We need a gantry-type apple-picking robot on a trolley for our contract picking service. Our crews wheel it down the row, park it and let it pick. We build these ourselves, ten a year, and our own technicians repair them on growers' sites, so hand tools and stock spares have to be enough. Parts and outside work should stay under about €9,000 a machine. We have a general workshop (welding, machining, sheet metal, printing, electronics bench) and the usual outside suppliers for castings, mouldings, extrusions, cutting, coating and boards.

The apples are 75 to 85 mm across and a stem can take 40 N to snap. Rate the tool for 1 kg. From one parking spot it should cover 0.8 m of row, heights from 0.8 to 1.5 m, and everything from the trolley's edge to 0.45 m beyond it. I want 300 apples an hour, unbruised. They go into our harvest crates: 390 x 266 x 205 mm, 10 kg full, with sixteen 24 mm drain holes in the floor, four by four at a pitch of 96 x 52 mm. It also carries our detection kit: a 15-inch laptop (330 x 222 mm) and a stereo depth camera, 140 mm long with a 1/4-20 tripod thread.

For the van and the tunnel doors, keep it within 1.8 m long, 1.2 m wide and 2 m high when packed up. Two people load it, so under 70 kg. It works under cover on firm floor, dry but dusty. There's a 230 V socket, and you can count on 350 W for drives and controls. If the power goes or someone hits the stop, whatever is raised must stay up, and nothing may start again by itself.

**Design reasoning**

## What the orchard asks of three axes

The grip point must sweep 800 mm along the row, 700 mm in height and 450 mm in depth. The worst load case is the arm fully out at the top with 1 kg in the fingers, pulling 40 N on a stem. At 300 apples an hour, each pick has 12 s.

## One mast, and an arm that withdraws

| Choice | Taken | Alternative, and why it loses |
|---|---|---|
| Upright | One braced mast on a base rail | A portal has a second 1.35 m column and a lift that must stay in step at both ends; this eats into the 70 kg |
| Reach | The slider stays on the mast and the rail travels | A fixed rail would stand about half a metre into the tree during every sideways move |
| Drive | Toothed belt | At 300 mm/s a screw of 5 mm lead turns at 3,600 rpm; 1.35 m of 16 mm screw whirls near 1,100 |
| Fruit path | Funnel and hose travel with the gripper | Carrying fruit to a crate at one end adds up to 970 / 250 = 3.9 s, giving 14.5 s a pick |

The base rail is 1,310 mm long. Less the 298 mm slider, its end caps, buffers and margins, 970 mm of travel remains. With two 85 mm end blocks the module is 1,480 mm long, so the deck is 1,500 mm long. It is 920 mm wide. The lift travels 900 mm and the reach 614 mm.

## Rods in an extrusion, not machined rails

Ball rails want a straight machined seat over 1.3 m. Instead, hardened rods are bedded in epoxy in the channel of an aluminium extrusion, and the epoxy takes up the extrusion's scatter. Sealed U-groove rollers run between the rods. Each sits on an eccentric pin with 0.4 mm throw, turned from above to set the preload.

The base carries the tallest lever. The stem pull acts 1.38 m above its rods: 40 x 1.38 = 55 N·m. The extended arm adds about 28 N·m. Over rods 47 mm apart, with six rollers a side, that is 83 / 0.047 / 6 = 290 N a roller. This is why the base has twelve rollers and the other axes four each.

## Force needed and force available

| Axis | Needed | Drive | Guides; roller load from tilting alone |
|---|---|---|---|
| Traverse | About 21 kg at 2 m/s² = 42 N, plus 15 N of hose | 3.4 N·m x 2 / 15.9 mm = 428 N holding; rated 200 N | 290 N each |
| Lift | About 7.3 kg = 72 N | The same; rated 200 N | 28 N·m / 104 mm = 270 N |
| Reach | 40 N stem pull | 1.9 N·m / 9.55 mm = 199 N holding; rated 95 N | 28 N·m / 60 mm = 470 N |
| Fingers | About 21 N each, which takes 250 to 280 N at the nut | Tr8 x 2 screw: 200 N rated, 300 N peak | steel pins |

The moving masses are estimates. Base and mast use a 20:40 belt stage. The reach motor drives directly through a bellows coupling. A 2 N·m brake on the mast motor holds 2 x 2 / 0.0159 = 250 N, over three times the hanging weight.

About 115 N of pull at the top of the lift would raise the trolley's far wheels, by estimate. The reach driver is therefore set to trip at 80 N. The two castors on the tree's side have brakes.

## Holding an apple without crushing it

Three fingers close together. A rubber nose on each grips about 20° behind the fruit's widest part, so shape helps friction. At 21 N a finger the hold is 3 x 21 x (sin 20° + 0.6 cos 20°) = 57 N dry, and 42 N at a friction of 0.35. Two fingers would need 30 N each for the same 40 N on slippery skin.

The fingers are ribbed nylon wedges that give in the middle. Steel links join them to a spider on the lead nut. Closing needs more than the screw's rated force for a moment. Then the screw locks itself, so a power cut does not drop the fruit.

The funnel rim lies 62 mm below the grip. Fruit then falls through a 100 mm hose, past two sets of rubber flaps, onto a 15 mm foam pad. The outlet post stands up through one of the crate's drain holes and so locates the crate too. Low fruit is raised to about 0.99 m before release, which gives it 0.5 m of fall to the hose's crest. The hose sags 0.2 m ahead of that crest; if tests show fruit stopping there, the sag must be held up.

## Making ten a year

The cost aim rules out moulds and castings wherever sawing, cutting or printing will do.

| Pieces | Material | Process | What it asks of the shape |
|---|---|---|---|
| Trolley frame, camera post and arm | 6063-T6 slotted profile | Sawn, drilled in a jig | Square cuts, screws into cores |
| Module rails | 6063-T6 | Extruded, sawn, tapped | Everything in one section |
| End blocks, sliders, roller bars, palm, spider | 6061-T6 | Milled | Pockets with corner radii |
| Brace plates, rail feet, covers, chassis | 6061-T6, 5052-H32 | Laser-cut | Flat outlines |
| Box, lid, belt guards | 5052-H32 | Laser-cut, folded | Equal bend radii |
| Shafts, axles, roller pins | Stainless 303 | Turned | Steps and shoulders |
| Links | Stainless 304 | Laser-cut, reamed | One thickness |
| Fingers, motor cage, tool bracket | PA12 | Powder-printed | Free ribs and windows |
| Funnel, outlet rings, slider caps | PETG | Filament-printed | Stand without support |
| Finger pads | Natural rubber | Pressed in a two-part mould | Parts on the middle plane |
| Deck panel, mat, crate pad, flaps | Plywood, NBR, foam, EPDM | Cut from sheet | Flat outlines |
| Controller board | FR4 | Etched, soldered | Plugs near the edges |

Motors, drivers, bearings, belts, pulleys, castors, hose, crate, laptop and camera are bought.

## Power, cables and the stop

A 24 V, 350 W supply feeds the drivers and 0.9 A of controls. Left alone, the drivers would take about 13 A at the peak; at 88% efficiency that is 13.9 x 24 / 0.88 = 380 W at the socket. The controller therefore lowers the accelerations while several axes run, and keeps the drivers to 11.5 A together. One contact of the stop button drops a self-holding relay that only the reset button restores. The other cuts the brake's own supply, so the brake closes even if the relay sticks.

The stop button is on the camera post, 0.78 m up, and faces whoever stands at the laptop. On the box's end wall it would be 0.28 m up and round the corner. The arm's back end stays 185 mm to the side of it, even at the end of the traverse. But it sweeps up to 0.18 m outside the deck, where that person stands; a guard must keep them apart. The post's foot must be tested for a hard slap.

The three moving motor cables have strain-relief clips and lie in loose loops on the deck. Leads of the limit sensors run along the rails' side slots where they can.

## Building it and mending it

1. Frame, castors, panel and mat.
2. Each module on the bench: rods bedded, rollers run in and preloaded, end blocks fitted, belt clamped and tensioned.
3. Base module onto the bearers, then mast, brace and arm.
4. Tool bracket, funnel, crate and hose, then gripper, camera, stop button, control box and laptop.

Two screws free the tool bracket and bare the arm's belt tensioner. One wing screw frees the hose outlet, so the full crate lifts off.

## Check against the brief

| Target | Verdict |
|---|---|
| 0.8 m of row | Met: 0.97 m |
| Heights 0.8 to 1.5 m | Met: 0.72 to 1.62 m |
| Edge to 0.45 m beyond | Met: 95 mm inside the edge to 519 mm outside |
| Fruit 75 to 85 mm | Met for size: opens past 110 mm, narrowest bore 95 mm |
| 1 kg at full reach | Not shown: the roller loads above, with preload, must be held against the maker's ratings; sag to be tested |
| 40 N stem pull | Missed at the screw's rating: 57 N dry and 42 N on slippery skin take up to 280 N at the nut. At the rated 200 N the hold is 57 x 200 / 280 = 41 N dry, but 42 x 200 / 280 = 30 N on slippery skin. The grip motor's screw must be rated for 280 N; the motor's length, its weight at the arm's end and a cage to suit are still to be worked out, and the hold is to be tested |
| 300 an hour | To be tested: the longest moves take 10.6 s of the 12 s, before acceleration, camera time and crate changes, and the limit on the drivers' current may slow them |
| No bruises | To be tested: even from 0.99 m, fruit can reach the hose's sag at √(2 x 9.81 x 0.7) = 3.7 m/s; if it bruises, flaps must slow it higher up |
| Crate, laptop, camera | Met for size and the camera's mount; its view past the mast is still to be worked out. Missed for 10 kg a crate: the hose's upper lip is 110 mm above the foam pad, so fruit blocks it above the first layer, and the outlet must be raised. Lying loose on the box's lid, the laptop would have to come off before the trolley is moved; two pairs of hook-and-loop strips, 100 x 20 mm, hold it there: 40 cm² x 3 N/cm² = 120 N, against 22 N of weight. It is pulled off to open the lid |
| 1.8 x 1.2 x 2 m | Met: 1.59 x 1.16 x 1.78 m, arm fully back and castors swung outward |
| Under 70 kg | Estimated 50 kg; to be weighed |
| 230 V, 350 W | Not shown: with the drivers kept to 11.5 A, (11.5 + 0.9) x 24 / 0.88 = 338 W, the supply's own losses included, but at 85% efficiency it is 350 W. The supply's data sheet must confirm 88%, or the drivers get less; draw at the socket to be tested |
| Arm stays up, no self-restart | Provided by brake and relay, to be tested; missed if one of the lift's belts breaks, as long as there is no catch |
| Dry, dusty cover | The rollers are sealed, but the rails are open and the box is vented; its fan needs a filter, and all of it is to be tested |
| Hand tools, stock spares | Met for the axes' motors, belts and bought electrics; missed for the grip motor, whose screw is tapped to order, for the bearings, which are pressed in, and for a worn rod, which means bedding a new one in epoxy. We therefore keep grip motors and finished end blocks and rails as spares, which the technicians swap by their screws |
| €9,000 | Not costed: parts and outside work must first be priced. Sawn profile, flat cutting and printing serve it; three extrusion dies work against it |

Still open:

- Nothing carries the hose, and the mast pushes it along in the far part of the traverse; it needs a support that keeps it clear.
- The cables have no drag chain; either one is fitted, or the loops' life and their distance from the mast are worked out.

Not acceptable, and to be changed:

- The lift's brake sits on the motor and holds through two belts; if one breaks, the arm drops. An overspeed catch between slider and mast must stop it; its weight and price are still to be worked out.
- Only the driver's setting guards against tipping. A slip coupling on the reach motor, set to 80 N x 9.55 mm = 0.76 N·m, must cap the pull too, in a roomier motor adapter; the sizes of both are still to be worked out. The driver must trip below that, because the motor's encoder cannot see a slip.

The model that follows still lacks the stronger grip screw, the raised outlet, the guard, the hose's support, the fan's filter, the catch and the slip coupling. All seven hold up its release.

design.py (build123d, millimetres) builds the pieces and their assembly, and ends with product, the parts list, where each made piece names the folder of its shop programs. Its other words: bodies: what moves as one, the first standing still; joins: how the copies of a body hold; joints: a tree, each at 0 in the pose drawn; stops: copies that meet at the end of a range; loops: pins that close a linkage; couples: gears, screws, belts and cables; cables: drawn only; order: each copy with the way it comes from, and how far; show: about six seconds of the product at work; slings: cloth or cord fast to two bodies; carries: the load of its use; yearly: how many are made in a year; spec: the ratings, loads, sizes and flows of such a product; drives: what moves each axis; tools: tool points with their payload. Part 1 of 4:

FILE: design.py
"""Three-axis Cartesian apple picker: three belt modules on a castor trolley, a soft gripper, a funnel and a hose to a crate."""

import math
from collections import defaultdict, namedtuple
from contextlib import contextmanager
from dataclasses import dataclass

from build123d import *


# ---------------------------------------------------------------- standard parts
PITCH = {3: 0.5, 4: 0.7, 5: 0.8, 6: 1, 8: 1.25}  # ISO coarse threads
TAP_DRILL = {3: 2.5, 4: 3.3, 5: 4.2, 6: 5, 8: 6.8}
CLEARANCE = {3: 3.4, 4: 4.5, 5: 5.5, 6: 6.6, 8: 9}
COUNTERBORE = {3: 6.2, 4: 8, 5: 10, 6: 11, 8: 14.5}
CAP_HEAD = {3: (5.5, 2.5), 4: (7, 3), 5: (8.5, 4), 6: (10, 5), 6.35: (9.5, 4.76), 8: (13, 6)}  # across, key
BUTTON_HEAD = {3: (5.7, 2), 4: (7.6, 2.5), 5: (9.5, 3), 6: (10.5, 4), 8: (14, 5)}
NUT = {3: (5.5, 2.4), 4: (7, 3.2), 5: (8, 4.7), 6: (10, 5.2)}  # across flats, high
WASHER, LARGE_WASHER = {3: (3.2, 7, 0.5), 5: (5.3, 10, 1)}, {3: (3.2, 9, 0.8), 5: (5.3, 15, 1), 6: (6.4, 18, 1.6)}  # bore, across, thick
DOWEL_FIT = 0.02  # a dowel's hole is reamed so much under where it is pressed in, and over where it slips
DRILL_POINT = 140
Bearing = namedtuple("Bearing", "name bore outside width ring")
B6000, B698 = Bearing("6000", 10, 26, 8, 15.1), Bearing("698", 8, 19, 6, 11.5)
B688, B686 = Bearing("688", 8, 16, 5, 10.6), Bearing("686", 6, 13, 5, 8.2)
Belt = namedtuple("Belt", "name pitch back land tooth root")  # back and land lie either side of the pitch line
HTD5, HTD3 = Belt("HTD 5M", 5, 1.17, 0.57, 2.06, 3), Belt("HTD 3M", 3, 0.85, 0.38, 1.17, 1.8)
Groove = namedtuple("Groove", "mouth lip width straight depth floor")  # T-slots
SLOT8, SLOT6 = Groove(8.2, 2.1, 16.6, 5.3, 8.5, 10.2), Groove(6.2, 1.6, 11, 3.8, 6, 6.2)
SLOT5, SLOT3 = Groove(5.2, 1.6, 8.6, 4, 5, 6.6), Groove(3.4, 1.2, 6, 2.8, 3.4, 4.8)
HammerNut = namedtuple("HammerNut", "length width thick bevel neck")
HAMMER = {SLOT8: HammerNut(16, 7.8, 4.2, 1.8, 1.6), SLOT6: HammerNut(10, 5.8, 3.1, 1, 1.3)}
Motor = namedtuple("Motor", "side length holes hole deep pilot pilot_h shaft reach flat front rear notch neck")
NEMA34 = Motor(86, 65, 69.6, 5.5, 10, 73, 1.6, 14, 31, 6, 10, 15, 6.5, 0)
NEMA23 = Motor(56.4, 76, 47.14, 5.1, 5, 38.1, 1.6, 8, 21, 3.5, 5, 10, 4.8, 7)
NEMA17 = Motor(42.3, 40, 31, 3, 4.5, 22, 2, 8, 33, 0, 8, 9, 0, 0)
MOTOR_CABLE, GRIP_CABLE, THIN_CABLE, EARTH_BOND, SENSOR_LEAD, WIRE = 7, 5, 4.5, 4, 2, 2.6
CLIP_W, CLIP_T, CLIP_REACH = 10, 1.2, 11.5  # nylon P-clip; from its screw to the cable

# ---------------------------------------------------------------- trolley
DECK_L, DECK_W = 1500, 920
PROFILE, POST = 30, 20  # slotted sections of frame and camera post
PANEL_T, MAT_T = 5, 1
WHEEL_D, WHEEL_W, HUB_D, CASTOR_H, TRAIL = 125, 34, 78, 155, 38
CASTOR_TOP, CASTOR_HOLES = (100, 85, 3), (80, 60)
CASTOR_X, CASTOR_Y = 695, 415
CASTOR_PLATE, CASTOR_PLATE_T = (136, 122), 9.53
CASTOR_TURNS = {(1, -1): 115, (-1, -1): 75, (-1, 1): 285, (1, 1): 220}
FRAME_Z = CASTOR_H + CASTOR_PLATE_T
DECK_Z = FRAME_Z + PROFILE + PANEL_T  # top of the panel
MAT_Z = DECK_Z + MAT_T
EDGE_X, EDGE_Y = (DECK_L - PROFILE) / 2, (DECK_W - PROFILE) / 2
CROSS_L = DECK_W - 2 * PROFILE
BEARERS, SLOT_BAR_L = (-595, 0, 595), 50  # cross members under the base rail's feet, and the long nuts in the rail
RAIL_FOOT, RAIL_FOOT_T = (96, 110), 6.35  # let through the panel, so that no wood lies between rail and frame
RAIL_SCREWS, BEARER_SCREWS = 28, 44  # from a foot's middle: up into the rail, and down into the bearer
DECK_SCREWS = [(i * EDGE_X, j * EDGE_Y) for i in (-1, 0, 1) for j in (-1, 0, 1) if i or j]
CASTOR_SCREWS = [(-72, EDGE_Y - CASTOR_Y), (EDGE_X - CASTOR_X, -64)]  # from the swivel axis
POST_X, POST_H = -606, 928
CAMERA_ARM_L, CAMERA_ARM_Z = 110, 886  # above the panel
CAMERA, CAMERA_OUT, CAMERA_RISER = (140, 30, 26), 88, (18, 5.4)
CORNER, CORNER_W, CORNER_T, CORNER_HOLE = 20, 17, 3, 13  # die-cast corner bracket

# ---------------------------------------------------------------- belt modules
# A module lies along its own x from the drive end of the rail; z rises from the rail's back to the belt.
PULLEY_TEETH = 20
SLIDER_GAP, CAP_T, COVER_T = 1.5, 6, 1.52
BUFFER_D, BUFFER_L = 9, 10
SENSOR_W, SENSOR_T, SENSOR_GAP = 13.4, 5, 3
SENSOR_FORK, SENSOR_THROAT, SENSOR_SCREW, SENSOR_SEAT = 3, 9, 14, 19  # its tips before the block's face; its slot's end, screw and back behind it
FIN_L, END_MARGIN = 12, 5  # the fin trips the sensor 3 before the buffers are met, and leaves them 7 of stroke; a crash at full speed and force takes 5
ROD_END, ROD_PLAY = 4, 0.3  # the rods' ends stand out and locate the end blocks
SHIM_T, TAKE_UP = 0.5, 6  # idler shims and tensioning travel
RIB_WIDTH, RIB_GAP, RIB_HEIGHT = 0.3, 0.55, 0.8  # the belt clamp's ribs and the cut beside them; shares of the belt's pitch and tooth
KEEPER_T, KEEPER_SLOT = 2.28, 2.1  # the clamp plate stands out of its slot and squeezes the belt
SHAFT_FLAT, IDLER_SHOULDER = 0.5, 1
ROD_BED = (0.05, 0.15)  # epoxy behind a rod and beside it, which takes up the extrusion's scatter
CHANNEL_R = 2.5  # at the roots of the arm rail's walls, which carry the rollers' load past the side slots
BEARING_PRESS, SLIP_FIT = 0.01, 0.03  # interference of the bearings; play of spigots and journals
PILOT_DEPTH = 2  # of the spigots and recesses that centre a motor
BAR_DOWEL, JOINT_DOWEL, CROSS_DOWEL = 3, 5, (30, 14)  # across; where those of the cross plate stand


@dataclass(frozen=True)
class Guide:
    """What modules of one class share."""
    belt: Belt
    rod: float
    roller: tuple  # bore, outside, groove root, width of the inner ring
    pin_head: tuple  # of the eccentric pins: across, high, hexagon socket
    journal: float
    throw: float
    pin_screw: int
    screw: int  # roller bar, covers and tensioner
    port_screw: int
    bar_t: float
    wall: float
    floor: float
    side_slot: Groove
    back_slot: Groove
    drive_bearing: Bearing
    idler_bearing: Bearing
    flange: tuple  # of the drive pulley: across, thick
    pocket: tuple  # wider than the belt by, high, corner radius
    slider_t: float


HEAVY = Guide(HTD5, 8, (8, 24, 21, 12), (12, 2, 5), 9, 0.4, 5, 4, 5, 10.5, 2.5, 2.2, SLOT5, SLOT8, B6000, B698, (36, 1.5), (5.6, 46, 7.5), 15.5)
LIGHT = Guide(HTD3, 4, (5, 16, 14, 8), (8, 1.2, 3), 6, 0.4, 3, 3, 4, 6, 1.7, 1.2, SLOT3, SLOT5, B688, B686, (21, 0.5), (2.2, 28, 4.2), 12.5)


def pitch_radius(belt, teeth):
    return belt.pitch * teeth / (2 * math.pi)


def grid(xs, ys):
    return [(x, y) for x in xs for y in ys]


def both(*sizes):
    return [s * v for v in sizes for s in (-1, 1)]


def diagonal(x, y):
    return [(-x, -y), (x, y)]


@dataclass
class Module:
    name: str
    guide: Guide
    size: float  # of the square rail
    length: float
    belt_w: float
    port: tuple  # screw ports of the rail: y, z
    slot_z: float  # side T-slots
    block_w: float
    block_z: tuple
    block_r: float
    drive: tuple  # drive block: length, shaft from the rail's end
    idler: tuple  # idler block: length, axle from the rail's end
    block_grip: float  # under the heads of the screws that hold a block
    drive_screws: list  # on both sides of the drive block, from the shaft
    idler_screws: list  # on both sides of the idler block, from the axle
    slider: tuple  # length, width, lower edge of the skirts
    rollers: tuple  # from the slider's middle
    bar_screws: tuple
    bar_dowel: float
    mounts: list  # tapped holes in the slider's top
    mount_dowels: list
    mount_screw: int
    at: float

    def __post_init__(self):
        g = self.guide
        self.under = self.size + SLIDER_GAP  # slider's underside and belt's back
        self.top = self.under + g.slider_t
        self.radius = pitch_radius(g.belt, PULLEY_TEETH)
        self.shaft_z = self.under - g.belt.back - self.radius
        self.rod_y = self.size / 2 - g.wall - g.rod / 2
        self.rod_z = self.under - g.bar_t - g.roller[3] / 2
        self.ledge = self.under - g.bar_t - 0.5  # over the rods, under the roller bar
        self.roller_y = self.rod_y - (g.rod + g.roller[2]) / 2 - 0.01
        self.bar_y = self.belt_w / 2 + 0.9 * g.screw
        self.bar_w = 2 * self.bar_y + 1.7 * g.screw
        self.pocket_w = self.belt_w + g.pocket[0]
        self.pulley_w = self.belt_w + 2 * g.flange[1] + g.belt.pitch / 6
        self.idler_w = self.pocket_w - 2 * SHIM_T - 0.3
        self.axle_d = g.idler_bearing.bore - SLIP_FIT  # slides through the idler's inner rings, which stand still under the belt's pull
        seat = self.block_w / 2 - g.drive_bearing.width - 0.1
        self.seats = (seat - PILOT_DEPTH * (g is LIGHT), seat)  # drive bearings on the motor's and the cover's side; the arm's adapter enters the bore
        self.draw_y = (self.pocket_w + self.block_w) / 4
        self.sensor_z = self.top - SENSOR_T
        self.buffers = grid(both(self.size / 2 - g.rod * 0.7), [self.size + 8.5])
        self.cap_screws = grid(both(self.slider[1] / 2 - 5.5), [self.size + 8])
        self.centres = self.drive[1] + self.length + self.idler[1]
        self.roller_spots = [(s * x, self.roller_y * (-1) ** k) for k, x in enumerate(self.rollers) for s in (-1, 1)]
        end = self.slider[0] / 2 + CAP_T + BUFFER_L
        self.stroke = (end - self.at, self.length - end - self.at)  # from buffer to buffer


BASE = Module("Base", HEAVY, size=60, length=1310, belt_w=30, port=(21, 5), slot_z=26, block_w=66, block_z=(0, 80), block_r=2,
              drive=(85, 41), idler=(85, 29), block_grip=38, drive_screws=grid(both(31), (-29, 26)), idler_screws=[(22, 11), (-48, 11)],
              slider=(298, 81, 46), rollers=(137, 120, 103, 86, 69, 52), bar_screws=(62, 128), bar_dowel=95,
              mounts=grid((-105, -55, -8), both(11.5)), mount_dowels=grid((-120, 6), [0]), mount_screw=6, at=454)
MAST = Module("Mast", HEAVY, size=50, length=1350, belt_w=20, port=(15.5, 5), slot_z=22, block_w=50, block_z=(0, 67), block_r=2,
              drive=(80, 35), idler=(60, 25), block_grip=13, drive_screws=grid(both(22), (-19, 25)), idler_screws=[(19, 11), (-29, 11)],
              slider=(153, 66, 24), rollers=(64, 40), bar_screws=(64,), bar_dowel=40,
              mounts=grid(both(60), both(22)), mount_dowels=diagonal(*CROSS_DOWEL), mount_screw=5, at=765)
ARM = Module("Arm", LIGHT, size=30, length=750, belt_w=15, port=(11.3, 3.6), slot_z=11.5, block_w=34, block_z=(-1, 44), block_r=4,
             drive=(42, 21), idler=(42, 18), block_grip=20, drive_screws=grid(both(12.5), both(10)), idler_screws=[(8, 11), (-16, 11)],
             slider=(93, 76, 22), rollers=(38, 22), bar_screws=(38,), bar_dowel=22,
             mounts=grid(both(26), both(26)), mount_dowels=diagonal(*CROSS_DOWEL[::-1]), mount_screw=5, at=600)
IDLER_BORE_D, IDLER_BORE_X, IDLER_BORE_Z = 22, -64, (26, 65)  # lightening, under the covers of the base's idler block
SIDE_SCREWS, SIDE_COVER_H = both(32, 62), 16  # covers on the mast slider's skirts
LIFT_RANGE = (-415, 485)  # the arm stays above laptop and crate
# The lift's lower sensor and buffers sit on a stop inside the mast's channel, and meet the roller bar
LIFT_STOP_X = MAST.at + LIFT_RANGE[0] - END_MARGIN - MAST.slider[0] / 2 - BUFFER_L
LIFT_STOP_L, LIFT_STOP_Z, LIFT_STOP_KEEL, LIFT_STOP_SEAT = 40, (34, 46.8), 27, 40
LIFT_STOP_SCREWS, LIFT_STOP_BUFFERS = grid((-16, -32), [43.7]), grid(both(12), [42.7])
FLAG_D, FLAG_L, FLAG_Z = 2, 18, 43  # the pin in the roller bar's end that trips this sensor

# ---------------------------------------------------------------- motor drives
WHEEL_TEETH, SHORT_BELT_TEETH, SHORT_BELT_W = 40, 63, 15  # 2:1 on base and mast
OFFSET = 80.93  # between the shafts, for that belt
MOTOR_PLATE, MOTOR_PLATE_T, MOTOR_SLIDE = (90, -39, 130), 9.53, 5  # width, from and to along the offset
SHORT_PULLEY_W, SHORT_BELT_Y = 19, 20.5  # from the block's side
GUARD_H, GUARD_EDGE, GUARD_T = 34, 0.5, 1.52
GUARD_SCREWS = (-5, 62, 104)
ADAPTER, ADAPTER_H, ADAPTER_BORE, ADAPTER_FLOOR, FLANGE_T = 34, 42.5, 22, 6, 6.35
ADAPTER_CORNER, ADAPTER_SEAT = 6, 23
COUPLING_D, COUPLING_L, COUPLING_Z, COUPLING_HUB, BELLOWS = 19, 25, 12, 8.5, (12, 17, 4)  # the bellows' root and crest across, and its folds

# ---------------------------------------------------------------- mast and cross
BASE_Y, MAST_BACK = 92, -184
SLIDER_X = BASE.at - BASE.length / 2
FOOT, FOOT_T = (-128, 86), 15.88  # along the base slider, from its middle
FOOT_SIDE_SCREWS, FOOT_BLOCK_SCREWS, FOOT_BLOCK_DOWELS = (-119, -80, -30), (24, 54), grid(both(17), [39])
BASE_Z = FRAME_Z + PROFILE + RAIL_FOOT_T
FOOT_Z = BASE_Z + BASE.top
MAST_Z = FOOT_Z + FOOT_T + MAST.drive[0]
BRACE_H, BRACE_T, BRACE_TOP, BRACE_LAP, BRACE_NOTCH = 757, 4.76, 40, 11, (9, 112)
SPACER, SPACER_Z, SPACER_SCREWS, SPACER_BOLTS, SPACER_SCREW_X = (30, 124), (205, 678), 47, 25, 20
CROSS_PLATE, CROSS_T = (140, 92), 15.88
ARM_Z = MAST_Z + MAST.at
ARM_BACK = MAST_BACK + MAST.top + CROSS_T + ARM.top

# ---------------------------------------------------------------- tool: z along the arm from the rail's end, x toward the mast, y up
TOOL_Z = sum(ARM.block_z) / 2  # the gripper's axis, in the arm module
BRACKET_L, BRACKET_WALL, BRACKET_PLAY = 52, 3, 0.2
LEG, STAY_X, STAY_L, STAY_SEAT = (17, 141, 39), 16, 104, -1
CAGE_L, CAGE_D, CAGE_FLANGE, CAGE_SCREWS, PALM_SCREWS = 48, 70, 4, grid(both(13), both(7)), 27
PALM_Z, PALM_D, PALM_T = BRACKET_L + CAGE_L, CAGE_D, 5
FINGER_TURNS = (0, 120, 240)
PIVOT, SPLAY, LEVER = (31.5, 112), 13, (-7.5, 18.5)
LINK_L, LINK_W, LINK_T, FORK_GAP, PIN_D = 16, 7, 4.76, 5, 3
SEAT_W, SEAT_L, SEAT_HEAD, TONGUE, TONGUE_SCREWS = 16, 38, (-4, 18), 11, (1, 13)
FINGER_L, FINGER_TIP, FINGER_SKIN, FINGER_RIBS, PAD_T = 68, (4, 10), 1.4, 6, 3
PAD_L, NOSE, NOSE_RAMP, NOSE_LAND = 72, 8, 10, 3  # the pad caps the finger, and its nose closes behind the fruit's widest part
SPIDER_R, SPIDER_T, SPIDER_ARM, NUT_SCREWS, NUT_FLANGE, END_THREAD = 15, 7, 11, 8, 3.5, 9
LINK_PIN = Vector(*PIVOT) + Vector(*LEVER).rotate(Axis.Z, -SPLAY)
SPIDER_Z = LINK_PIN.Y - math.sqrt(LINK_L**2 - (LINK_PIN.X - SPIDER_R) ** 2)  # the slanted links act as toggles
GRIP_RANGE = (round(SPIDER_Z + SPIDER_T / 2 + NUT_FLANGE - PALM_Z - NEMA17.reach, 2), 7)  # of the nut; at its stop the noses are over 110 apart, and the largest fruit falls clear
GRIP_Z, FUNNEL_Z, FUNNEL_DROP = 205, 184, 62
FUNNEL_D, NECK_D, FUNNEL_WALL, FUNNEL_H = 150, 100, 2.4, (30, 31, 32)  # rim, cone, neck
BAND_W, BAND_T, BAND_BOSS, FLAP_T = 10, 0.8, 10, 0.5
STAY_DROP = FUNNEL_DROP + sum(FUNNEL_H[:2]) + 2 + BAND_W / 2
STAY_TURN = math.degrees(math.atan2(STAY_X, FUNNEL_Z - LEG[2]))
ARM_CLIP, GRIP_CLIP = (-ARM.drive[1] + CLIP_REACH, 0, ARM.block_z[0]), (STAY_X, -105, LEG[2])  # the cable clips' screws
HOSE_WALL, HOSE_RIB, HOSE_PITCH, HOSE_CUFF, CUFF_STRETCH = 1, 1.3, 12, 36, 0.08
BAND_R = NECK_D / 2 + HOSE_WALL + BAND_T
HOSE_TOP = (ARM_BACK - TOOL_Z, BASE_Y - ARM.at + ARM.length + FUNNEL_Z, ARM_Z - STAY_DROP + BAND_W / 2 + 1)
HOSE_WAY = [(-72, 414, 740), (-48, 382, 530), (14, 304, 322), (102, 209, 274), (200, 68, 400), (298, -42, 468), (356, -134, 417)]

# ---------------------------------------------------------------- on the deck
CRATE, CRATE_AT, CRATE_TAPER, CRATE_FLOOR = (390, 266, 205), (400, -170), 9, 3
DRAIN_D, DRAIN_PITCH, CRATE_PAD = 24, (96, 52), (352, 228, 15)  # holes in the crate's floor, and the foam that the fruit lands on
# The hose's outlet is clamped to a post that stands up through a drain hole and also keeps the crate in its place
OUTLET_POST, OUTLET_H, OUTLET_TURN, OUTLET_TILT, OUTLET_RING = 19.05, 113, 32, 28, HOSE_CUFF / 2 - FLAP_T
OUTLET_FOOT = Location((CRATE_AT[0] + DRAIN_PITCH[0] / 2, CRATE_AT[1] + DRAIN_PITCH[1] / 2, DECK_Z), OUTLET_TURN)
OUTLET = OUTLET_FOOT * Location((-OUTLET_POST / 2 - BAND_BOSS - BAND_R, 0, OUTLET_H), (-OUTLET_TILT, 0, 0))  # the clamp's middle; z points up the hose
OUTLET_END = OUTLET * Pos(0, 0, -OUTLET_RING / 2)
BOX, BOX_AT, BOX_T = (366, 280, 136), (-282, -318), 1.52
BOX_STUDS, BOX_SEAM = grid(both(150), (-95, 110)), 0.2  # its floor is bolted through the deck, and its corners are shut to a seam
LID_H, LID_GAP, LID_SWING, LEAF_T = 24, 1.6, 100, 1.5
# Hinges and latch: x along the wall, y up from the lid's edge, z out; their holes on the box and on the lid.
HINGE_X, HINGE_L, HINGE_PIN, HINGE_HOLES = 95, 50, (0, 0, 7.5), {"box": grid(both(17), [-15]), "lid": grid(both(17), [12])}
LATCH_X, LATCH_W, LATCH_PIN, LATCH_HOLES = 75, 20, (0, -38, 7.5), {"box": grid(both(5.5), [-49]), "lid": grid(both(5.5), [12])}
CHASSIS, CHASSIS_T, CHASSIS_Z, CHASSIS_SCREWS = (344, 260), 4.76, 10, grid(both(166), both(123))  # the box's inside
CHASSIS_WINDOWS = [((-116, 16), (-116, -8)), ((-160, 10), (29, 95)), ((30, 126), (4, 118))]  # air under supply, drivers and board
SUPPLY, SUPPLY_AT, SUPPLY_HOLES = (215, 115, 30), (-50, -62), grid(both(75), both(25))
DRIVER, DRIVER_AT = (34, 118, 76), [(-138, 62), (-93, 62), (-48, 62)]
GRIP_DRIVER, GRIP_DRIVER_AT = (21, 92, 55), (-8, 62)
RELAY, RELAY_AT = (34, 68, 47), (92, -84)
TERMINALS, TERMINALS_AT = (22, 96, 17), (128, -48)
FUSE, FUSE_AT = (14, 50, 17), (154, -66)
BOARD, BOARD_AT, BOARD_HOLES, BOARD_POST = (120, 96, 1.6), (78, 62), grid(both(55), both(43)), 10
BOARD_PLUGS = {"supply": (34, -40), "brake": (38, 41), "serial": (53, -9), "base limits": (53, 27), "mast limits": (53, 9), "arm limits": (53, -27),
               "base driver": (-53, 27), "mast driver": (-53, 9), "arm driver": (-53, -9), "grip driver": (-53, -27)}
EARTH_AT, BOND_AT, LID_EARTH_AT = (-118, 40), (122, 84), (150, -115)  # earth studs: the mains', and both ends of the lid's lead
GLANDS, GLAND_Z = {"base": 112, "mast": 84, "grip": 56, "serial": 28, "arm": 0, "earth": -28}, 46  # in the box's far end
RESET_AT, FAN_AT, VENT_AT, INLET_AT, FAN, FAN_HOLES = (-122, 90), (-38, 85), (66, 88), (20, 74), 50, 40  # along the wall, high
STOP_Z, STOP_CASE, STOP_LUGS, STOP_GLAND = 580, (60, 60, 50), 74, (-60, 90)  # on the camera post, above the panel; its lead enters the box's near end
LAPTOP, LAPTOP_AT, SCREEN_L, SCREEN_LEAN = (330, 222, 18), (-262, -364), 186, 30
TAPE = (20, 100, 1.5)  # each half of the hook-and-loop strips under the laptop

# ---------------------------------------------------------------- holes and plain features
UP, DOWN = (0, 0, 1), (0, 0, -1)
STANDING = (Align.CENTER, Align.CENTER, Align.MIN)
Bore = namedtuple("Bore", "at along d depth kind through", defaults=("drill", False))  # kind: drill, flat, tap, ream or seat


def tapped(at, along, size, depth, through=False):
    return [Bore(at, along, size, depth, "tap", through)]


def clearance(at, along, size, depth, sunk=0):
    """A screw's through hole, counterbored if its head is sunk."""
    return [Bore(at, along, CLEARANCE[size], depth, through=True)] + [Bore(at, along, COUNTERBORE[size], sunk, "flat")] * bool(sunk)


def dowel_hole(at, along, size, depth, pressed=False, through=True):
    return [Bore(at, along, round(size + (-DOWEL_FIT if pressed else DOWEL_FIT), 2), depth, "ream", through)]


def joined(lists):
    return [item for items in lists for item in items]


def drilled_depth(hole):
    """How deep the drill's full diameter goes: three pitches past a blind thread, and 1.5 past a blind reamed hole."""
    past = 3 * PITCH[hole.d] if hole.kind == "tap" else 1.5 * (hole.kind == "ream")
    return hole.depth + past * (not hole.through)


def drill(holes):
    """Cuts these holes from the part that is being built."""
    cutters = []
    for hole in holes:
        plane = Plane(hole.at, z_dir=hole.along)
        cutter = Solid.make_cylinder(hole.d / 2, hole.depth, plane)
        if hole.kind in ("tap", "drill", "ream") and not hole.through:
            r, depth = {"tap": TAP_DRILL.get(hole.d), "drill": hole.d, "ream": round(hole.d - 0.2, 1)}[hole.kind] / 2, drilled_depth(hole)
            point = Solid.make_cone(r, 0, r / math.tan(math.radians(DRILL_POINT / 2)), plane.offset(depth))
            cutter = cutter.fuse(Solid.make_cylinder(r, depth, plane), point)
        cutters.append(cutter)
    add(cutters, mode=Mode.SUBTRACT)


def span(size):
    """From and to; a single size is centred."""
    return size if isinstance(size, tuple) else (-size / 2, size / 2)


def slab(x, y, z, mode=Mode.ADD):
    spans = [span(size) for size in (x, y, z)]
    with Locations(tuple((a + b) / 2 for a, b in spans)):
        Box(*(abs(b - a) for a, b in spans), mode=mode)


def patch(x, y, radius=0, mode=Mode.ADD):
    (x0, x1), (y0, y1) = span(x), span(y)
    with Locations(((x0 + x1) / 2, (y0 + y1) / 2)):
        if radius:
            RectangleRounded(x1 - x0, y1 - y0, radius, mode=mode)
        else:
            Rectangle(x1 - x0, y1 - y0, mode=mode)


def disc(d, z, mode=Mode.ADD):
    z0, z1 = span(z)
    with Locations((0, 0, z0)):
        Cylinder(d / 2, z1 - z0, align=STANDING, mode=mode)


def hexagon(flats, z, mode=Mode.ADD):
    corners = [Vector(flats / math.sqrt(3), 0, z[0]).rotate(Axis.Z, 60 * k) for k in range(6)]
    add(Solid.extrude(Face(Wire.make_polygon(corners)), (0, 0, z[1] - z[0])), mode=mode)


def facing(at, z, x=None):
    """A place whose z points that way."""
    return Plane(at, x_dir=x, z_dir=z).location


# ---------------------------------------------------------------- trolley and camera post
def t_slot(groove):
    """A T-slot in a face on y = 0, with the metal above it."""
    half = [(groove.mouth / 2, 0), (groove.mouth / 2, groove.lip), (groove.width / 2, groove.lip), (groove.width / 2, groove.straight), (groove.floor / 2, groove.depth)]
    with BuildSketch() as slot:
        Polygon(*half, *[(-x, y) for x, y in reversed(half)], align=None)
    return slot.sketch


def slotted_section(size):
    """Stock profile: 30 x 30 with slot 8 and an M6 core, or 20 x 20 with slot 6 and an M5 core."""
    groove, core = (SLOT8, 6) if size == PROFILE else (SLOT6, 5)
    slot = t_slot(groove)
    with BuildSketch() as section:
        RectangleRounded(size, size, size / 15)
        with PolarLocations(size / 2, 4):
            add(slot, rotation=90, mode=Mode.SUBTRACT)
        Circle(TAP_DRILL[core] / 2, mode=Mode.SUBTRACT)
        if size == PROFILE:
            with GridLocations(size - 7, size - 7, 2, 2):
                Circle(2.3, mode=Mode.SUBTRACT)
    return section.sketch


def sawn(section, length, holes=()):
    """A length of profile along x, from x = 0."""
    with BuildPart() as bar:
        extrude(Plane.YZ * section, amount=length, dir=(1, 0, 0))
        if holes:
            drill(holes)
    return bar.part


def through_profile(at, along, size=6):
    """The screw's head passes the slot's lips and seats on its floor."""
    return clearance(at, along, size, PROFILE) + [Bore(at, along, COUNTERBORE[size], SLOT8.lip, through=True)]


def frame_rail_holes():
    post = through_profile((DECK_L / 2 - POST_X, 0, -PROFILE / 2), UP, 5)
    return post + joined(through_profile((DECK_L / 2 + x, PROFILE / 2, 0), (0, -1, 0)) for x in (*BEARERS, *both(EDGE_X)))


def make_frame_rail():
    return sawn(slotted_section(PROFILE), DECK_L, frame_rail_holes())


def end_member_holes():
    return tapped((0, 0, 0), (1, 0, 0), 6, 18) + tapped((CROSS_L, 0, 0), (-1, 0, 0), 6, 18)


def make_end_member():
    return sawn(slotted_section(PROFILE), CROSS_L, end_member_holes())


def make_rail_foot():
    with BuildPart() as foot:
        with BuildSketch():
            RectangleRounded(*RAIL_FOOT, 4)
            RectangleRounded(RAIL_SCREWS, BASE.size - 20, 5, mode=Mode.SUBTRACT)
            with Locations(*grid(both(RAIL_SCREWS), [0]), *grid([0], both(BEARER_SCREWS))):
                Circle(CLEARANCE[6] / 2, mode=Mode.SUBTRACT)
        extrude(amount=RAIL_FOOT_T)
    return foot.part


def deck_openings():
    """For the base rail's feet and the control box's studs."""
    with Locations(*grid(BEARERS, [BASE_Y])):
        RectangleRounded(RAIL_FOOT[0] + 1, RAIL_FOOT[1] + 1, 4.5, mode=Mode.SUBTRACT)
    with Locations(*[(BOX_AT[0] + x, BOX_AT[1] + y) for x, y in BOX_STUDS]):
        Circle(CLEARANCE[6] / 2, mode=Mode.SUBTRACT)


def castor_plate_holes():
    holes = joined(clearance((x, y, CASTOR_PLATE_T / 2), DOWN, 6, CASTOR_PLATE_T) for x, y in CASTOR_SCREWS)
    return holes + joined(tapped((x, y, CASTOR_PLATE_T / 2), DOWN, 8, CASTOR_PLATE_T, True) for x, y in grid(*map(span, CASTOR_HOLES)))


def make_castor_plate():
    """A gusset: its two tails lie under the frame's members."""
    x, y = DECK_L / 2 - CASTOR_X, DECK_W / 2 - CASTOR_Y
    left, front, inner = x - CASTOR_PLATE[0], y - CASTOR_PLATE[1], (-CASTOR_TOP[0] / 2, -CASTOR_TOP[1] / 2)
    with BuildPart() as plate:
        with BuildSketch() as outline:
            Polygon((x, y), (left, y), (left, y - PROFILE), inner, (x - PROFILE, front), (x, front), align=None)
            fillet(outline.vertices(), 5)
            Circle(32, mode=Mode.SUBTRACT)  # over the king pin and its race
        extrude(amount=CASTOR_PLATE_T / 2, both=True)
        drill(castor_plate_holes())
    return plate.part


def make_deck_panel():
    with BuildPart() as panel:
        with BuildSketch():
            RectangleRounded(DECK_L, DECK_W, 2)
            deck_openings()
            with Locations(*DECK_SCREWS, tuple(OUTLET_FOOT.position)[:2]):
                Circle(CLEARANCE[6] / 2, mode=Mode.SUBTRACT)
            with Locations(*[(POST_X + x, -EDGE_Y) for x in both(POST / 2 + CORNER_HOLE)]):
                Circle(CLEARANCE[4] / 2, mode=Mode.SUBTRACT)
            with Locations((POST_X, -EDGE_Y)):  # the post stands on the frame
                Rectangle(POST + 1, POST + 1, mode=Mode.SUBTRACT)
        extrude(amount=PANEL_T)
    return panel.part


def make_deck_mat():
    with BuildPart() as mat:
        with BuildSketch():
            RectangleRounded(DECK_L, DECK_W, 2)
            with Locations(*DECK_SCREWS):
                Circle(COUNTERBORE[6] / 2 + 0.5, mode=Mode.SUBTRACT)
            deck_openings()
            with Locations(tuple(OUTLET_FOOT.position)[:2]):  # the panel is bare under the outlet post, the base module and the camera post's brackets
                Circle(DRAIN_D / 2, mode=Mode.SUBTRACT)
            with Locations((0, BASE_Y)):
                Rectangle(BASE.length + 2 * BASE.drive[0] + 1, BASE.block_w + 2 * COVER_T + 1, mode=Mode.SUBTRACT)
            with Locations((POST_X, -EDGE_Y)):
                Rectangle(POST + 2 * CORNER + 1, POST + 1, mode=Mode.SUBTRACT)
        extrude(amount=MAT_T)
    return mat.part


def camera_post_holes():
    return tapped((0, 0, 0), (1, 0, 0), 5, 12)


def make_camera_post():
    return sawn(slotted_section(POST), PANEL_T + POST_H, camera_post_holes())


def camera_arm_holes():
    return clearance((CAMERA_OUT, 0, -POST / 2), UP, 6, POST)  # for the 1/4-20 tripod screw


def make_camera_arm():
    return sawn(slotted_section(POST), CAMERA_ARM_L, camera_arm_holes())


def make_camera_riser():
    with BuildPart() as riser:
        disc(CAMERA_RISER[0], (0, CAMERA_RISER[1]))
        Hole(CLEARANCE[6] / 2)
    return riser.part


# ---------------------------------------------------------------- belt modules
def rail_section(m):
    """Module profile: roller channel with two open rod seats, a closed room for the belt's return, three T-slots and two screw ports."""
    g, half, ledge = m.guide, m.size / 2, m.ledge
    floor = m.rod_z - g.roller[3] / 2 - WASHER[g.pin_screw][2] - 0.55 * g.pin_screw - 0.5  # under the rollers' screws
    inside = 2 * m.rod_y - g.rod / 4
    side, back = t_slot(g.side_slot), t_slot(g.back_slot)
    with BuildSketch() as room:
        patch(m.size - 2 * (g.side_slot.depth + g.wall), (g.back_slot.depth + g.wall, floor - g.floor))
        if g is HEAVY:  # even walls round the slots and the ports
            patch(m.size - 2 * g.wall, (2 * m.port[1], m.slot_z - g.side_slot.width / 2 - g.wall))
            patch(2 * (m.port[0] - m.port[1]), (g.wall, floor - g.floor))
            patch(g.back_slot.width + 2 * g.wall, (0, g.back_slot.depth + g.wall), mode=Mode.SUBTRACT)
        fillet(room.vertices(), 0.4)
    with BuildSketch() as section:
        patch(m.size, (0, m.size), 1)
        patch(min(m.bar_w + 1.2, m.size - 2 * g.wall), (ledge, m.size), mode=Mode.SUBTRACT)
        patch(m.size - 2 * g.wall, (ledge, m.size - g.wall), mode=Mode.SUBTRACT)
        patch(inside, (floor, ledge), mode=Mode.SUBTRACT)
        if g is LIGHT:
            fillet(section.vertices().sort_by_distance((0, floor, 0))[:2], CHANNEL_R)
        add(room.sketch, mode=Mode.SUBTRACT)
        with Locations((0, m.rod_z)):
            SlotOverall(2 * (m.rod_y + ROD_BED[0]) + g.rod, g.rod + 2 * ROD_BED[1], mode=Mode.SUBTRACT)
        with Locations(*grid(both(m.port[0]), [m.port[1]])):
            Circle(TAP_DRILL[g.port_screw] / 2, mode=Mode.SUBTRACT)
        with Locations(Location((half, m.slot_z), 90), Location((-half, m.slot_z), -90)):
            add(side, mode=Mode.SUBTRACT)
        add(back, mode=Mode.SUBTRACT)
    return section.sketch


def rail_holes(m):
    size = m.guide.port_screw
    holes = joined(tapped((x, y, m.port[1]), (way, 0, 0), size, 3 * size) for x, way in ((0, 1), (m.length, -1)) for y in both(m.port[0]))
    if m is MAST:
        holes += joined(clearance((LIFT_STOP_X + x, -m.size / 2, z), (0, 1, 0), 3, m.guide.wall) for x, z in LIFT_STOP_SCREWS)
    return holes


def make_rail(m):
    return sawn(rail_section(m), m.length, rail_holes(m))


def block_grip(m, length):
    """Metal under the heads of a block's two screws: their channels are 47 long at most."""
    return m.block_grip + 5 * math.ceil(max(length - 47 - m.block_grip, 0) / 5)


def pocket_depth(m, shaft):
    return shaft + m.guide.flange[0] / 2 + 3


def end_block_holes(m, length, shaft, screws, limit=True):
    g, grip = m.guide, block_grip(m, length)
    holes = joined(clearance((0, y, m.port[1]), (-1, 0, 0), g.port_screw, grip) for y in both(m.port[0]))
    holes += [Bore((0, y, m.rod_z), (-1, 0, 0), g.rod + ROD_PLAY, ROD_END + 2 * ROD_PLAY, "flat") for y in both(m.rod_y)]
    if limit:
        holes += joined(tapped((0, y, z), (-1, 0, 0), 3, 6) for y, z in m.buffers)
        holes += tapped((-SENSOR_SCREW, 0, m.sensor_z), DOWN, 3, m.sensor_z - m.shaft_z - g.pocket[1] / 2, True)
    return holes + joined(tapped((x - shaft, s * m.block_w / 2, m.shaft_z + z), (0, -s, 0), g.screw, 2 * g.screw + 1) for x, z in screws for s in (-1, 1))


def end_block(m, length, shaft, limit=True):
    """What drive and idler block have in common. The face at x = 0 meets the rail."""
    g, channel = m.guide, 2.9 * m.guide.port_screw - 3
    with BuildPart() as block:
        slab((-length, 0), m.block_w, m.block_z)
        fillet(block.edges().filter_by(Axis.Y).group_by(Axis.X)[0], m.block_r)
        with BuildSketch(Plane.YZ):  # room for the pulley
            with Locations((0, m.shaft_z)):
                RectangleRounded(m.pocket_w, *g.pocket[1:])
        extrude(amount=-pocket_depth(m, shaft), mode=Mode.SUBTRACT)
        with BuildSketch(Plane.YZ.offset(-length)):  # channels for the screw heads, open to the back
            with Locations(*grid(both(m.port[0]), [m.port[1] - 5])):
                SlotCenterToCenter(10, channel, rotation=90)
        extrude(amount=length - block_grip(m, length), mode=Mode.SUBTRACT)
        if limit:
            with BuildSketch(Plane.XY.offset(m.sensor_z)):  # seat of the limit sensor
                patch((-SENSOR_SEAT - 5, 10), SENSOR_W + 0.2, 4.2)
            extrude(amount=m.block_z[1] - m.sensor_z, mode=Mode.SUBTRACT)
    return block.part


def drive_block_holes(m):
    """Both bearing seats are one bore; the bearings stop on the shaft's shoulders, and cover and motor mount shut them in."""
    seats = Bore((-m.drive[1], -m.block_w / 2, m.shaft_z), (0, 1, 0), m.guide.drive_bearing.outside - BEARING_PRESS, m.block_w, "seat", True)
    holes = [*end_block_holes(m, *m.drive, m.drive_screws, limit=m is not MAST), seats]
    if m is MAST:  # to the foot
        holes += joined(tapped((-m.drive[0], 0, z), (1, 0, 0), 6, 13) for z in FOOT_BLOCK_SCREWS)
        holes += joined(dowel_hole((-m.drive[0], y, z), (1, 0, 0), JOINT_DOWEL, 9, through=False) for y, z in FOOT_BLOCK_DOWELS)
    if m is ARM:  # for the cable's clip
        holes += tapped(ARM_CLIP, UP, 4, m.shaft_z - m.guide.pocket[1] / 2 - m.block_z[0], True)
    return holes


def make_drive_block(m):
    body = end_block(m, *m.drive, limit=m is not MAST)
    with BuildPart() as block:
        add(body)
        drill(drive_block_holes(m))
    return block.part


def idler_block_holes(m):
    length, axle = m.idler
    draw = joined(clearance((-length, y, m.shaft_z), (1, 0, 0), m.guide.screw, length - axle - TAKE_UP / 2, m.guide.screw + 0.4) for y in both(m.draw_y))
    lightening = [Bore((IDLER_BORE_X, -m.block_w / 2, z), (0, 1, 0), IDLER_BORE_D, m.block_w, "flat", True) for z in IDLER_BORE_Z if m is BASE]
    return end_block_holes(m, *m.idler, m.idler_screws) + draw + lightening


def make_idler_block(m):
    body = end_block(m, *m.idler)
    with BuildPart() as block:
        add(body)
        with BuildSketch(Plane.XZ):  # the axle slides here as the belt is tensioned
            with Locations((-m.idler[1], m.shaft_z)):
                SlotCenterToCenter(TAKE_UP, m.guide.idler_bearing.bore + 0.15)
        extrude(amount=m.block_w, both=True, mode=Mode.SUBTRACT)
        drill(idler_block_holes(m))
    return block.part


def block_cover(m, length, shaft, screws):
    with BuildPart() as cover:
        with BuildSketch():
            patch((-length, 0), m.block_z, m.block_r)
            with Locations(*[(x - shaft, m.shaft_z + z) for x, z in screws]):
                Circle(CLEARANCE[m.guide.screw] / 2, mode=Mode.SUBTRACT)
        extrude(amount=COVER_T / 2, both=True)
    return cover.part


def make_drive_cover(m):
    return block_cover(m, *m.drive, m.drive_screws)


def make_idler_cover(m):
    return block_cover(m, *m.idler, m.idler_screws)


def shaft_steps(m):
    """Journal and pulley seat across; where the shaft starts, its shoulders, and where it ends."""
    journal = m.guide.drive_bearing.bore
    out = COUPLING_Z + COUPLING_HUB if m is ARM else SHORT_BELT_Y + SHORT_PULLEY_W / 2
    return journal, journal + 2, 0.7 - m.block_w / 2, (0.02 - m.seats[1], m.seats[0] - 0.02), m.block_w / 2 + out


def make_drive_shaft(m):
    journal, seat, start, shoulders, end = shaft_steps(m)
    with BuildPart() as shaft:
        disc(journal, (start, end))
        chamfer(shaft.edges().filter_by(GeomType.CIRCLE), 0.5)
        disc(seat, shoulders)
        slab((seat / 2 - SHAFT_FLAT, seat), seat, shoulders, Mode.SUBTRACT)  # flats for the pulleys' D-bores
        if m is not ARM:
            slab((journal / 2 - SHAFT_FLAT, seat), seat, (end - SHORT_PULLEY_W, end), Mode.SUBTRACT)
    return shaft.part


def idler_axle_holes(m):
    d = m.axle_d
    return joined(tapped((d / 2, 0, z), (-1, 0, 0), m.guide.screw, d, True) for z in both(m.draw_y))


def make_idler_axle(m):
    with BuildPart() as axle:
        disc(m.axle_d, m.block_w - 0.4)
        chamfer(axle.edges().filter_by(GeomType.CIRCLE), 0.5)
        drill(idler_axle_holes(m))
    return axle.part


def belt_groove(g):
    return g.belt.back + g.belt.land + g.belt.tooth


def pin_steps(g):
    """From the roller bar's underside: an eccentric pin's tip, the start of its journal, and both faces of its head."""
    top = g.bar_t - belt_groove(g) - 0.2
    return 0.4 - g.roller[3], 0.2, top - g.pin_head[1], top


def pin_socket(g):
    top = pin_steps(g)[3]
    return top - 0.75 * g.pin_head[2], top


def roller_pin_holes(g):
    tip, _, _, top = pin_steps(g)
    return [Bore((0, 0, top), DOWN, g.pin_head[2], g.pin_head[2] + 0.2)] + tapped((-g.throw, 0, tip), UP, g.pin_screw, g.roller[3] - 1.5)


def make_roller_pin(g):
    """Its journal sits in the roller bar, and the roller's seat is off centre. A key from above turns it to preload the roller; so small a throw locks itself."""
    tip, journal, head, top = pin_steps(g)
    with BuildPart() as pin:
        with Locations((-g.throw, 0)):
            disc(g.roller[0], (tip, journal))
        chamfer(pin.edges().sort_by(Axis.Z)[0], 0.3)
        disc(g.journal - SLIP_FIT, (journal, head))
        disc(g.pin_head[0], (head, top))
        drill(roller_pin_holes(g))
        hexagon(g.pin_head[2] + 0.05, pin_socket(g), Mode.SUBTRACT)
    return pin.part


def clamp_ribs(m):
    """Rows of ribs at the belt's pitch, clear of the pins: eight or nine hold each of its ends."""
    pitch, clear = m.guide.belt.pitch, m.guide.pin_head[0] / 2 + 1.3
    ribs = [(k + 0.5) * pitch for k in range(int(m.slider[0] / 2 / pitch))]
    ribs = [x for x in ribs if min(abs(x - pin) for pin in m.rollers) > clear]
    return sorted(both(*[x for x in ribs if x - pitch in ribs or x + pitch in ribs]))


def clamp_fields(m):
    """From and to: the cuts across the roller bar in which the rows stand."""
    fields = []
    for x in clamp_ribs(m):
        start, stop = (x + side for side in both((RIB_WIDTH / 2 + RIB_GAP) * m.guide.belt.pitch))
        fields.append((fields.pop()[0] if fields and start < fields[-1][1] else start, stop))
    return fields


def roller_bar_holes(m):
    g, holes = m.guide, []
    for x, y in m.roller_spots:
        holes += [Bore((x, y, 0), DOWN, g.journal, g.bar_t, "ream", True), Bore((x, y, 0), DOWN, g.pin_head[0] + 0.5, g.bar_t - pin_steps(g)[2], "flat")]
    holes += joined(dowel_hole((x, y, 0), DOWN, BAR_DOWEL, g.bar_t, pressed=True) for x, y in diagonal(m.bar_dowel, m.bar_y))
    if m is MAST:
        holes += dowel_hole((-m.slider[0] / 2, 0, FLAG_Z - m.under), (1, 0, 0), FLAG_D, FLAG_L - FIN_L, pressed=True, through=False)
    return holes + joined(tapped((x, y, 0), DOWN, g.screw, g.bar_t, True) for x, y in grid(both(*m.bar_screws), both(m.bar_y)))


def make_roller_bar(m):
    """Carries the rollers inside the rail; its ribs hold both ends of the belt."""
    g, belt, deep = m.guide, m.guide.belt, belt_groove(m.guide)
    with BuildPart() as bar:
        slab(m.slider[0], m.bar_w, (-g.bar_t, 0))
        slab(m.slider[0], m.belt_w + 0.6, (-deep, 0), Mode.SUBTRACT)
        for field in clamp_fields(m):
            slab(field, m.bar_w, (-deep, 0), Mode.SUBTRACT)
        with Locations(*grid(clamp_ribs(m), [0])):
            slab(RIB_WIDTH * belt.pitch, m.bar_w, (-deep, RIB_HEIGHT * belt.tooth - deep))
        drill(roller_bar_holes(m))
    return bar.part

def slider_holes(m):
    g, (length, width, skirt) = m.guide, m.slider
    holes = joined(clearance((x, y, m.top), DOWN, g.screw, g.slider_t, g.screw + 1) for x, y in grid(both(*m.bar_screws), both(m.bar_y)))
    depth, through = (g.slider_t - KEEPER_SLOT, True) if m is BASE else (10.5, False)  # the base's lie over the keeper
    holes += joined(tapped((x, y, m.top), DOWN, m.mount_screw, depth, through) for x, y in m.mounts)
    holes += joined(dowel_hole((x, y, m.top), DOWN, BAR_DOWEL, g.slider_t) for x, y in diagonal(m.bar_dowel, m.bar_y))
    holes += joined(dowel_hole((x, y, m.top), DOWN, JOINT_DOWEL, m.top - skirt if abs(y) > m.size / 2 else g.slider_t) for x, y in m.mount_dowels)
    holes += joined(tapped((s * length / 2, y, z), (-s, 0, 0), 4, 8) for y, z in m.cap_screws for s in (-1, 1))
    if m is MAST:
        holes += joined(tapped((x, s * width / 2, skirt + SIDE_COVER_H / 2), (0, -s, 0), 4, (width - m.size) / 2 - 1, True) for x, s in grid(SIDE_SCREWS, (-1, 1)))
    return holes


def make_slider(m):
    length, width, skirt = m.slider
    with BuildPart() as slider:
        slab(length, width, (skirt, m.top))
        slab(length, m.size + 2, (skirt, m.under), Mode.SUBTRACT)
        slab(length, m.belt_w + 0.6, (m.under, m.under + KEEPER_SLOT), Mode.SUBTRACT)  # the belt keeper's slot
        drill(slider_holes(m))
    return slider.part


def make_belt_keeper(m):
    """Clamp plate: the slider's screws press it on the belt's back, and the belt's teeth between the ribs."""
    with BuildPart() as keeper:
        with BuildSketch():
            RectangleRounded(m.slider[0] - 0.6, m.belt_w, 2)
        extrude(amount=KEEPER_T)
    return keeper.part


def make_slider_cap(m):
    """Wipes rail and belt and meets the buffers; its fin breaks the limit sensor's beam."""
    with BuildPart() as cap:
        with BuildSketch():
            patch(m.slider[1], (m.slider[2], m.top - 0.4), 2.5)
            patch(m.size + 1.2, (0, m.under + 0.5), mode=Mode.SUBTRACT)
            with Locations(*m.cap_screws):
                Circle(CLEARANCE[4] / 2, mode=Mode.SUBTRACT)
        extrude(amount=CAP_T)
        slab(SENSOR_GAP - 1, (m.sensor_z + 0.6, m.top - 0.4), (CAP_T, CAP_T + FIN_L))
    return cap.part


LIFT_STOP_SIDE = MAST.size / 2 - MAST.guide.wall


def lift_stop_holes():
    holes = tapped((-SENSOR_SCREW, 0, LIFT_STOP_SEAT), DOWN, 3, LIFT_STOP_SEAT - LIFT_STOP_Z[0], True)
    holes += joined(tapped((0, y, z), (-1, 0, 0), 3, 6) for y, z in LIFT_STOP_BUFFERS)
    return holes + joined(tapped((x, -LIFT_STOP_SIDE, z), (0, 1, 0), 3, 9) for x, z in LIFT_STOP_SCREWS)


def make_lift_stop():
    """Lies on the ledges of the mast's channel, under the belt, and is screwed to one wall."""
    with BuildPart() as stop:
        slab((-LIFT_STOP_L, 0), (-LIFT_STOP_SIDE, LIFT_STOP_SIDE - 0.5), (MAST.ledge, LIFT_STOP_Z[1]))
        slab((-LIFT_STOP_L, 0), LIFT_STOP_KEEL, LIFT_STOP_Z)
        slab((-LIFT_STOP_L, 0), SENSOR_W + 0.2, (LIFT_STOP_SEAT, LIFT_STOP_Z[1]), Mode.SUBTRACT)
        drill(lift_stop_holes())
    return stop.part


def make_slider_side_cover():
    with BuildPart() as cover:
        with BuildSketch():
            RectangleRounded(MAST.slider[0], SIDE_COVER_H, 2)
            with Locations(*grid(SIDE_SCREWS, [0])):
                Circle(CLEARANCE[4] / 2, mode=Mode.SUBTRACT)
        extrude(amount=COVER_T)
    return cover.part


# ---------------------------------------------------------------- motor drives: z out of the block's side, y from the shaft to the motor
def motor_plate_holes(m):
    holes = joined(clearance((x, y, MOTOR_PLATE_T), DOWN, 4, MOTOR_PLATE_T, 4.5) for x, y in m.drive_screws)
    holes.append(Bore((0, 0, MOTOR_PLATE_T), DOWN, 20, MOTOR_PLATE_T, "flat", True))
    return holes + joined(tapped((s * MOTOR_PLATE[0] / 2, y, MOTOR_PLATE_T / 2), (-s, 0, 0), 3, 5.5) for s, y in grid((-1, 1), GUARD_SCREWS))


def make_motor_plate(m):
    with BuildPart() as plate:
        with BuildSketch():
            patch(MOTOR_PLATE[0], MOTOR_PLATE[1:], 3)
            with Locations((0, OFFSET)):  # NEMA 34 face, slotted to tension the short belt
                SlotCenterToCenter(MOTOR_SLIDE, 20, rotation=90, mode=Mode.SUBTRACT)
                with GridLocations(NEMA34.holes, NEMA34.holes, 2, 2):
                    SlotCenterToCenter(MOTOR_SLIDE, CLEARANCE[5], rotation=90, mode=Mode.SUBTRACT)
        extrude(amount=MOTOR_PLATE_T)
        with BuildSketch():
            with Locations((0, OFFSET)):
                SlotCenterToCenter(MOTOR_SLIDE, NEMA34.pilot + 0.1, rotation=90)
        extrude(amount=PILOT_DEPTH, mode=Mode.SUBTRACT)
        drill(motor_plate_holes(m))
    return plate.part


def tray(length, width, height, t, seam=None):
    """Sheet with four flanges bent up at a radius of one thickness; outside sizes. Above the bends its corners are open, or shut to that seam."""
    with BuildPart() as pan:
        for plane, across, along in ((Plane.XZ, length, width), (Plane.YZ, width, length)):
            for start, short in [(0, t)] + [(3 * t, seam)] * bool(seam):
                with BuildSketch(plane):
                    patch(across, (0, 2 * height), 2 * t)
                    patch(across - 2 * t, (t, 2 * height - t), t, Mode.SUBTRACT)
                    patch(across, (start, height), mode=Mode.INTERSECT)
                extrude(amount=along / 2 - t - short, both=True)
    return pan.part


GUARD_MIDDLE = sum(MOTOR_PLATE[1:]) / 2
GUARD = (MOTOR_PLATE[0] + 2 * GUARD_T + 0.1, MOTOR_PLATE[2] - MOTOR_PLATE[1] + 2 * GUARD_T + 0.6)


def make_belt_guard():
    body = tray(*GUARD, GUARD_H, GUARD_T)
    with BuildPart() as guard:
        add(body)
        with BuildSketch():  # sight slot over the motor's shaft
            with Locations((0, OFFSET - GUARD_MIDDLE)):
                SlotOverall(26, 10, rotation=90)
        extrude(amount=GUARD_T, mode=Mode.SUBTRACT)
        with BuildSketch(Plane.YZ):
            with Locations(*[(y - GUARD_MIDDLE, GUARD_H + GUARD_EDGE - MOTOR_PLATE_T / 2) for y in GUARD_SCREWS]):
                Circle(CLEARANCE[3] / 2)
            Polygon((GUARD[1] / 2 - 2 * GUARD_T, 10), (GUARD[1] / 2 - 2 * GUARD_T, GUARD_H), (GUARD[1] / 2 - 12, GUARD_H), align=None)
            Polygon((2 * GUARD_T - GUARD[1] / 2, 10), (12 - GUARD[1] / 2, GUARD_H), (2 * GUARD_T - GUARD[1] / 2, GUARD_H), align=None)
        extrude(amount=GUARD[0], both=True, mode=Mode.SUBTRACT)
    return guard.part


def motor_adapter_holes():
    shaft = Bore((0, 0, -PILOT_DEPTH), UP, B688.outside - 4, PILOT_DEPTH + ADAPTER_FLOOR, "flat", True)
    seat = Bore((0, 0, ADAPTER_H), DOWN, ADAPTER_SEAT, PILOT_DEPTH + 0.5, "seat")
    return [shaft, seat] + joined(clearance((x, y, z), way, 3, ADAPTER_H / 2) for x, y in ARM.drive_screws for z, way in ((0, UP), (ADAPTER_H, DOWN)))


def make_motor_adapter():
    """Its spigot centres it in the drive block's bearing bore, and its seat centres the motor's flange."""
    with BuildPart() as adapter:
        with BuildSketch() as outline:
            Rectangle(ADAPTER, ADAPTER)
            chamfer(outline.vertices(), ADAPTER_CORNER)
        extrude(amount=ADAPTER_H)
        disc(B688.outside - BEARING_PRESS - SLIP_FIT, (-PILOT_DEPTH, 0))
        disc(ADAPTER_BORE, (ADAPTER_FLOOR, ADAPTER_H), Mode.SUBTRACT)
        with BuildSketch(Plane.YZ):  # window to the coupling's clamp screws
            patch(14, (COUPLING_Z - 1, COUPLING_Z + COUPLING_L), 4.2)
        extrude(amount=-ADAPTER, mode=Mode.SUBTRACT)
        drill(motor_adapter_holes())
    return adapter.part


def motor_flange_holes():
    holes = joined(clearance((x, y, FLANGE_T), DOWN, 3, FLANGE_T, 4.7) for x, y in ARM.drive_screws)
    holes += joined(tapped((x, y, FLANGE_T), DOWN, 4, FLANGE_T, True) for x, y in grid(span(NEMA23.holes), span(NEMA23.holes)))
    return holes + [Bore((0, 0, FLANGE_T), DOWN, 16, FLANGE_T + PILOT_DEPTH, "flat", True), Bore((0, 0, FLANGE_T), DOWN, NEMA23.pilot + 0.1, PILOT_DEPTH, "seat")]


def make_motor_flange():
    with BuildPart() as flange:  # NEMA 23 face
        with BuildSketch():
            RectangleRounded(NEMA23.side + 1.6, NEMA23.side + 1.6, 4)
        extrude(amount=FLANGE_T)
        disc(ADAPTER_SEAT - SLIP_FIT, (-PILOT_DEPTH, 0))
        drill(motor_flange_holes())
    return flange.part


# ---------------------------------------------------------------- mast foot, brace and cross plate
MAST_DOWELS = [(MAST_BACK - SLIDER_X + z, y) for y, z in FOOT_BLOCK_DOWELS]


def mast_foot_holes():
    holes = joined(clearance((x, y, FOOT_T), DOWN, 6, FOOT_T, 8.5) for x, y in BASE.mounts)
    holes += joined(clearance((MAST_BACK - SLIDER_X + z, 0, 0), UP, 6, FOOT_T, 7) for z in FOOT_BLOCK_SCREWS)
    holes += joined(dowel_hole((x, y, FOOT_T), DOWN, JOINT_DOWEL, FOOT_T, pressed=True) for x, y in BASE.mount_dowels + MAST_DOWELS)
    return holes + joined(tapped((x, s * MAST.size / 2, FOOT_T / 2), (0, -s, 0), 6, 13) for x, s in grid(FOOT_SIDE_SCREWS, (-1, 1)))


def make_mast_foot():
    with BuildPart() as foot:
        with BuildSketch():
            patch(FOOT, MAST.size, 2)
        extrude(amount=FOOT_T)
        drill(mast_foot_holes())
    return foot.part


def brace_screws():
    """From the mast's back and the foot's underside."""
    spacers = [(-SPACER_SCREW_X, z + dz) for z in SPACER_Z for dz in both(SPACER_SCREWS)]
    return spacers + [(SLIDER_X + x - MAST_BACK, FOOT_T / 2) for x in FOOT_SIDE_SCREWS]


def make_brace_plate():
    heel, (back, high) = SLIDER_X + FOOT[0] - MAST_BACK, BRACE_NOTCH
    with BuildPart() as plate:
        with BuildSketch() as outline:
            Polygon((heel, 0.3), (-back, 0.3), (-back, high), (BRACE_LAP, high), (BRACE_LAP, BRACE_H), (-BRACE_TOP, BRACE_H), (heel, FOOT_T), align=None)
            fillet(outline.vertices(), 3)
            with Locations(*brace_screws()):
                Circle(CLEARANCE[6] / 2, mode=Mode.SUBTRACT)
        extrude(amount=BRACE_T / 2, both=True)
    return plate.part


def brace_spacer_holes():
    holes = joined(clearance((x, 0, SPACER[0]), DOWN, 6, SPACER[0], 7) for x in both(SPACER_BOLTS))
    holes.append(Bore((0, 0, 0), UP, 32, SPACER[0] - 3, "flat"))  # lightening
    return holes + joined(tapped((x, s * MAST.size / 2, SPACER_SCREW_X), (0, -s, 0), 6, 13) for x, s in grid(both(SPACER_SCREWS), (-1, 1)))


def make_brace_spacer():
    with BuildPart() as spacer:
        with BuildSketch():
            RectangleRounded(SPACER[1], MAST.size, 2)
        extrude(amount=SPACER[0])
        drill(brace_spacer_holes())
    return spacer.part


def cross_plate_holes():
    dowels = joined(dowel_hole((x, y, CROSS_T), DOWN, JOINT_DOWEL, CROSS_T, pressed=True) for x, y in MAST.mount_dowels)  # they reach into both sliders
    return dowels + joined([clearance((x, y, CROSS_T), DOWN, 5, CROSS_T, 8.5) for x, y in MAST.mounts] + [clearance((x, y, 0), UP, 5, CROSS_T, 8.5) for x, y in ARM.mounts])


def make_cross_plate():
    with BuildPart() as plate:
        with BuildSketch():
            RectangleRounded(*CROSS_PLATE, 4)
        extrude(amount=CROSS_T)
        drill(cross_plate_holes())
    return plate.part


# ---------------------------------------------------------------- tool
SOCKET = (ARM.block_z[1] - ARM.block_z[0] + 2 * BRACKET_PLAY, ARM.block_w + 2 * BRACKET_PLAY)
BRACKET_SCREWS = [(ARM.shaft_z + z - TOOL_Z, ARM.idler[1] - x) for x, z in ARM.idler_screws]
STAY = Location((STAY_X, -STAY_DROP, LEG[2]), (0, -STAY_TURN, 0))  # z points from the leg to the funnel
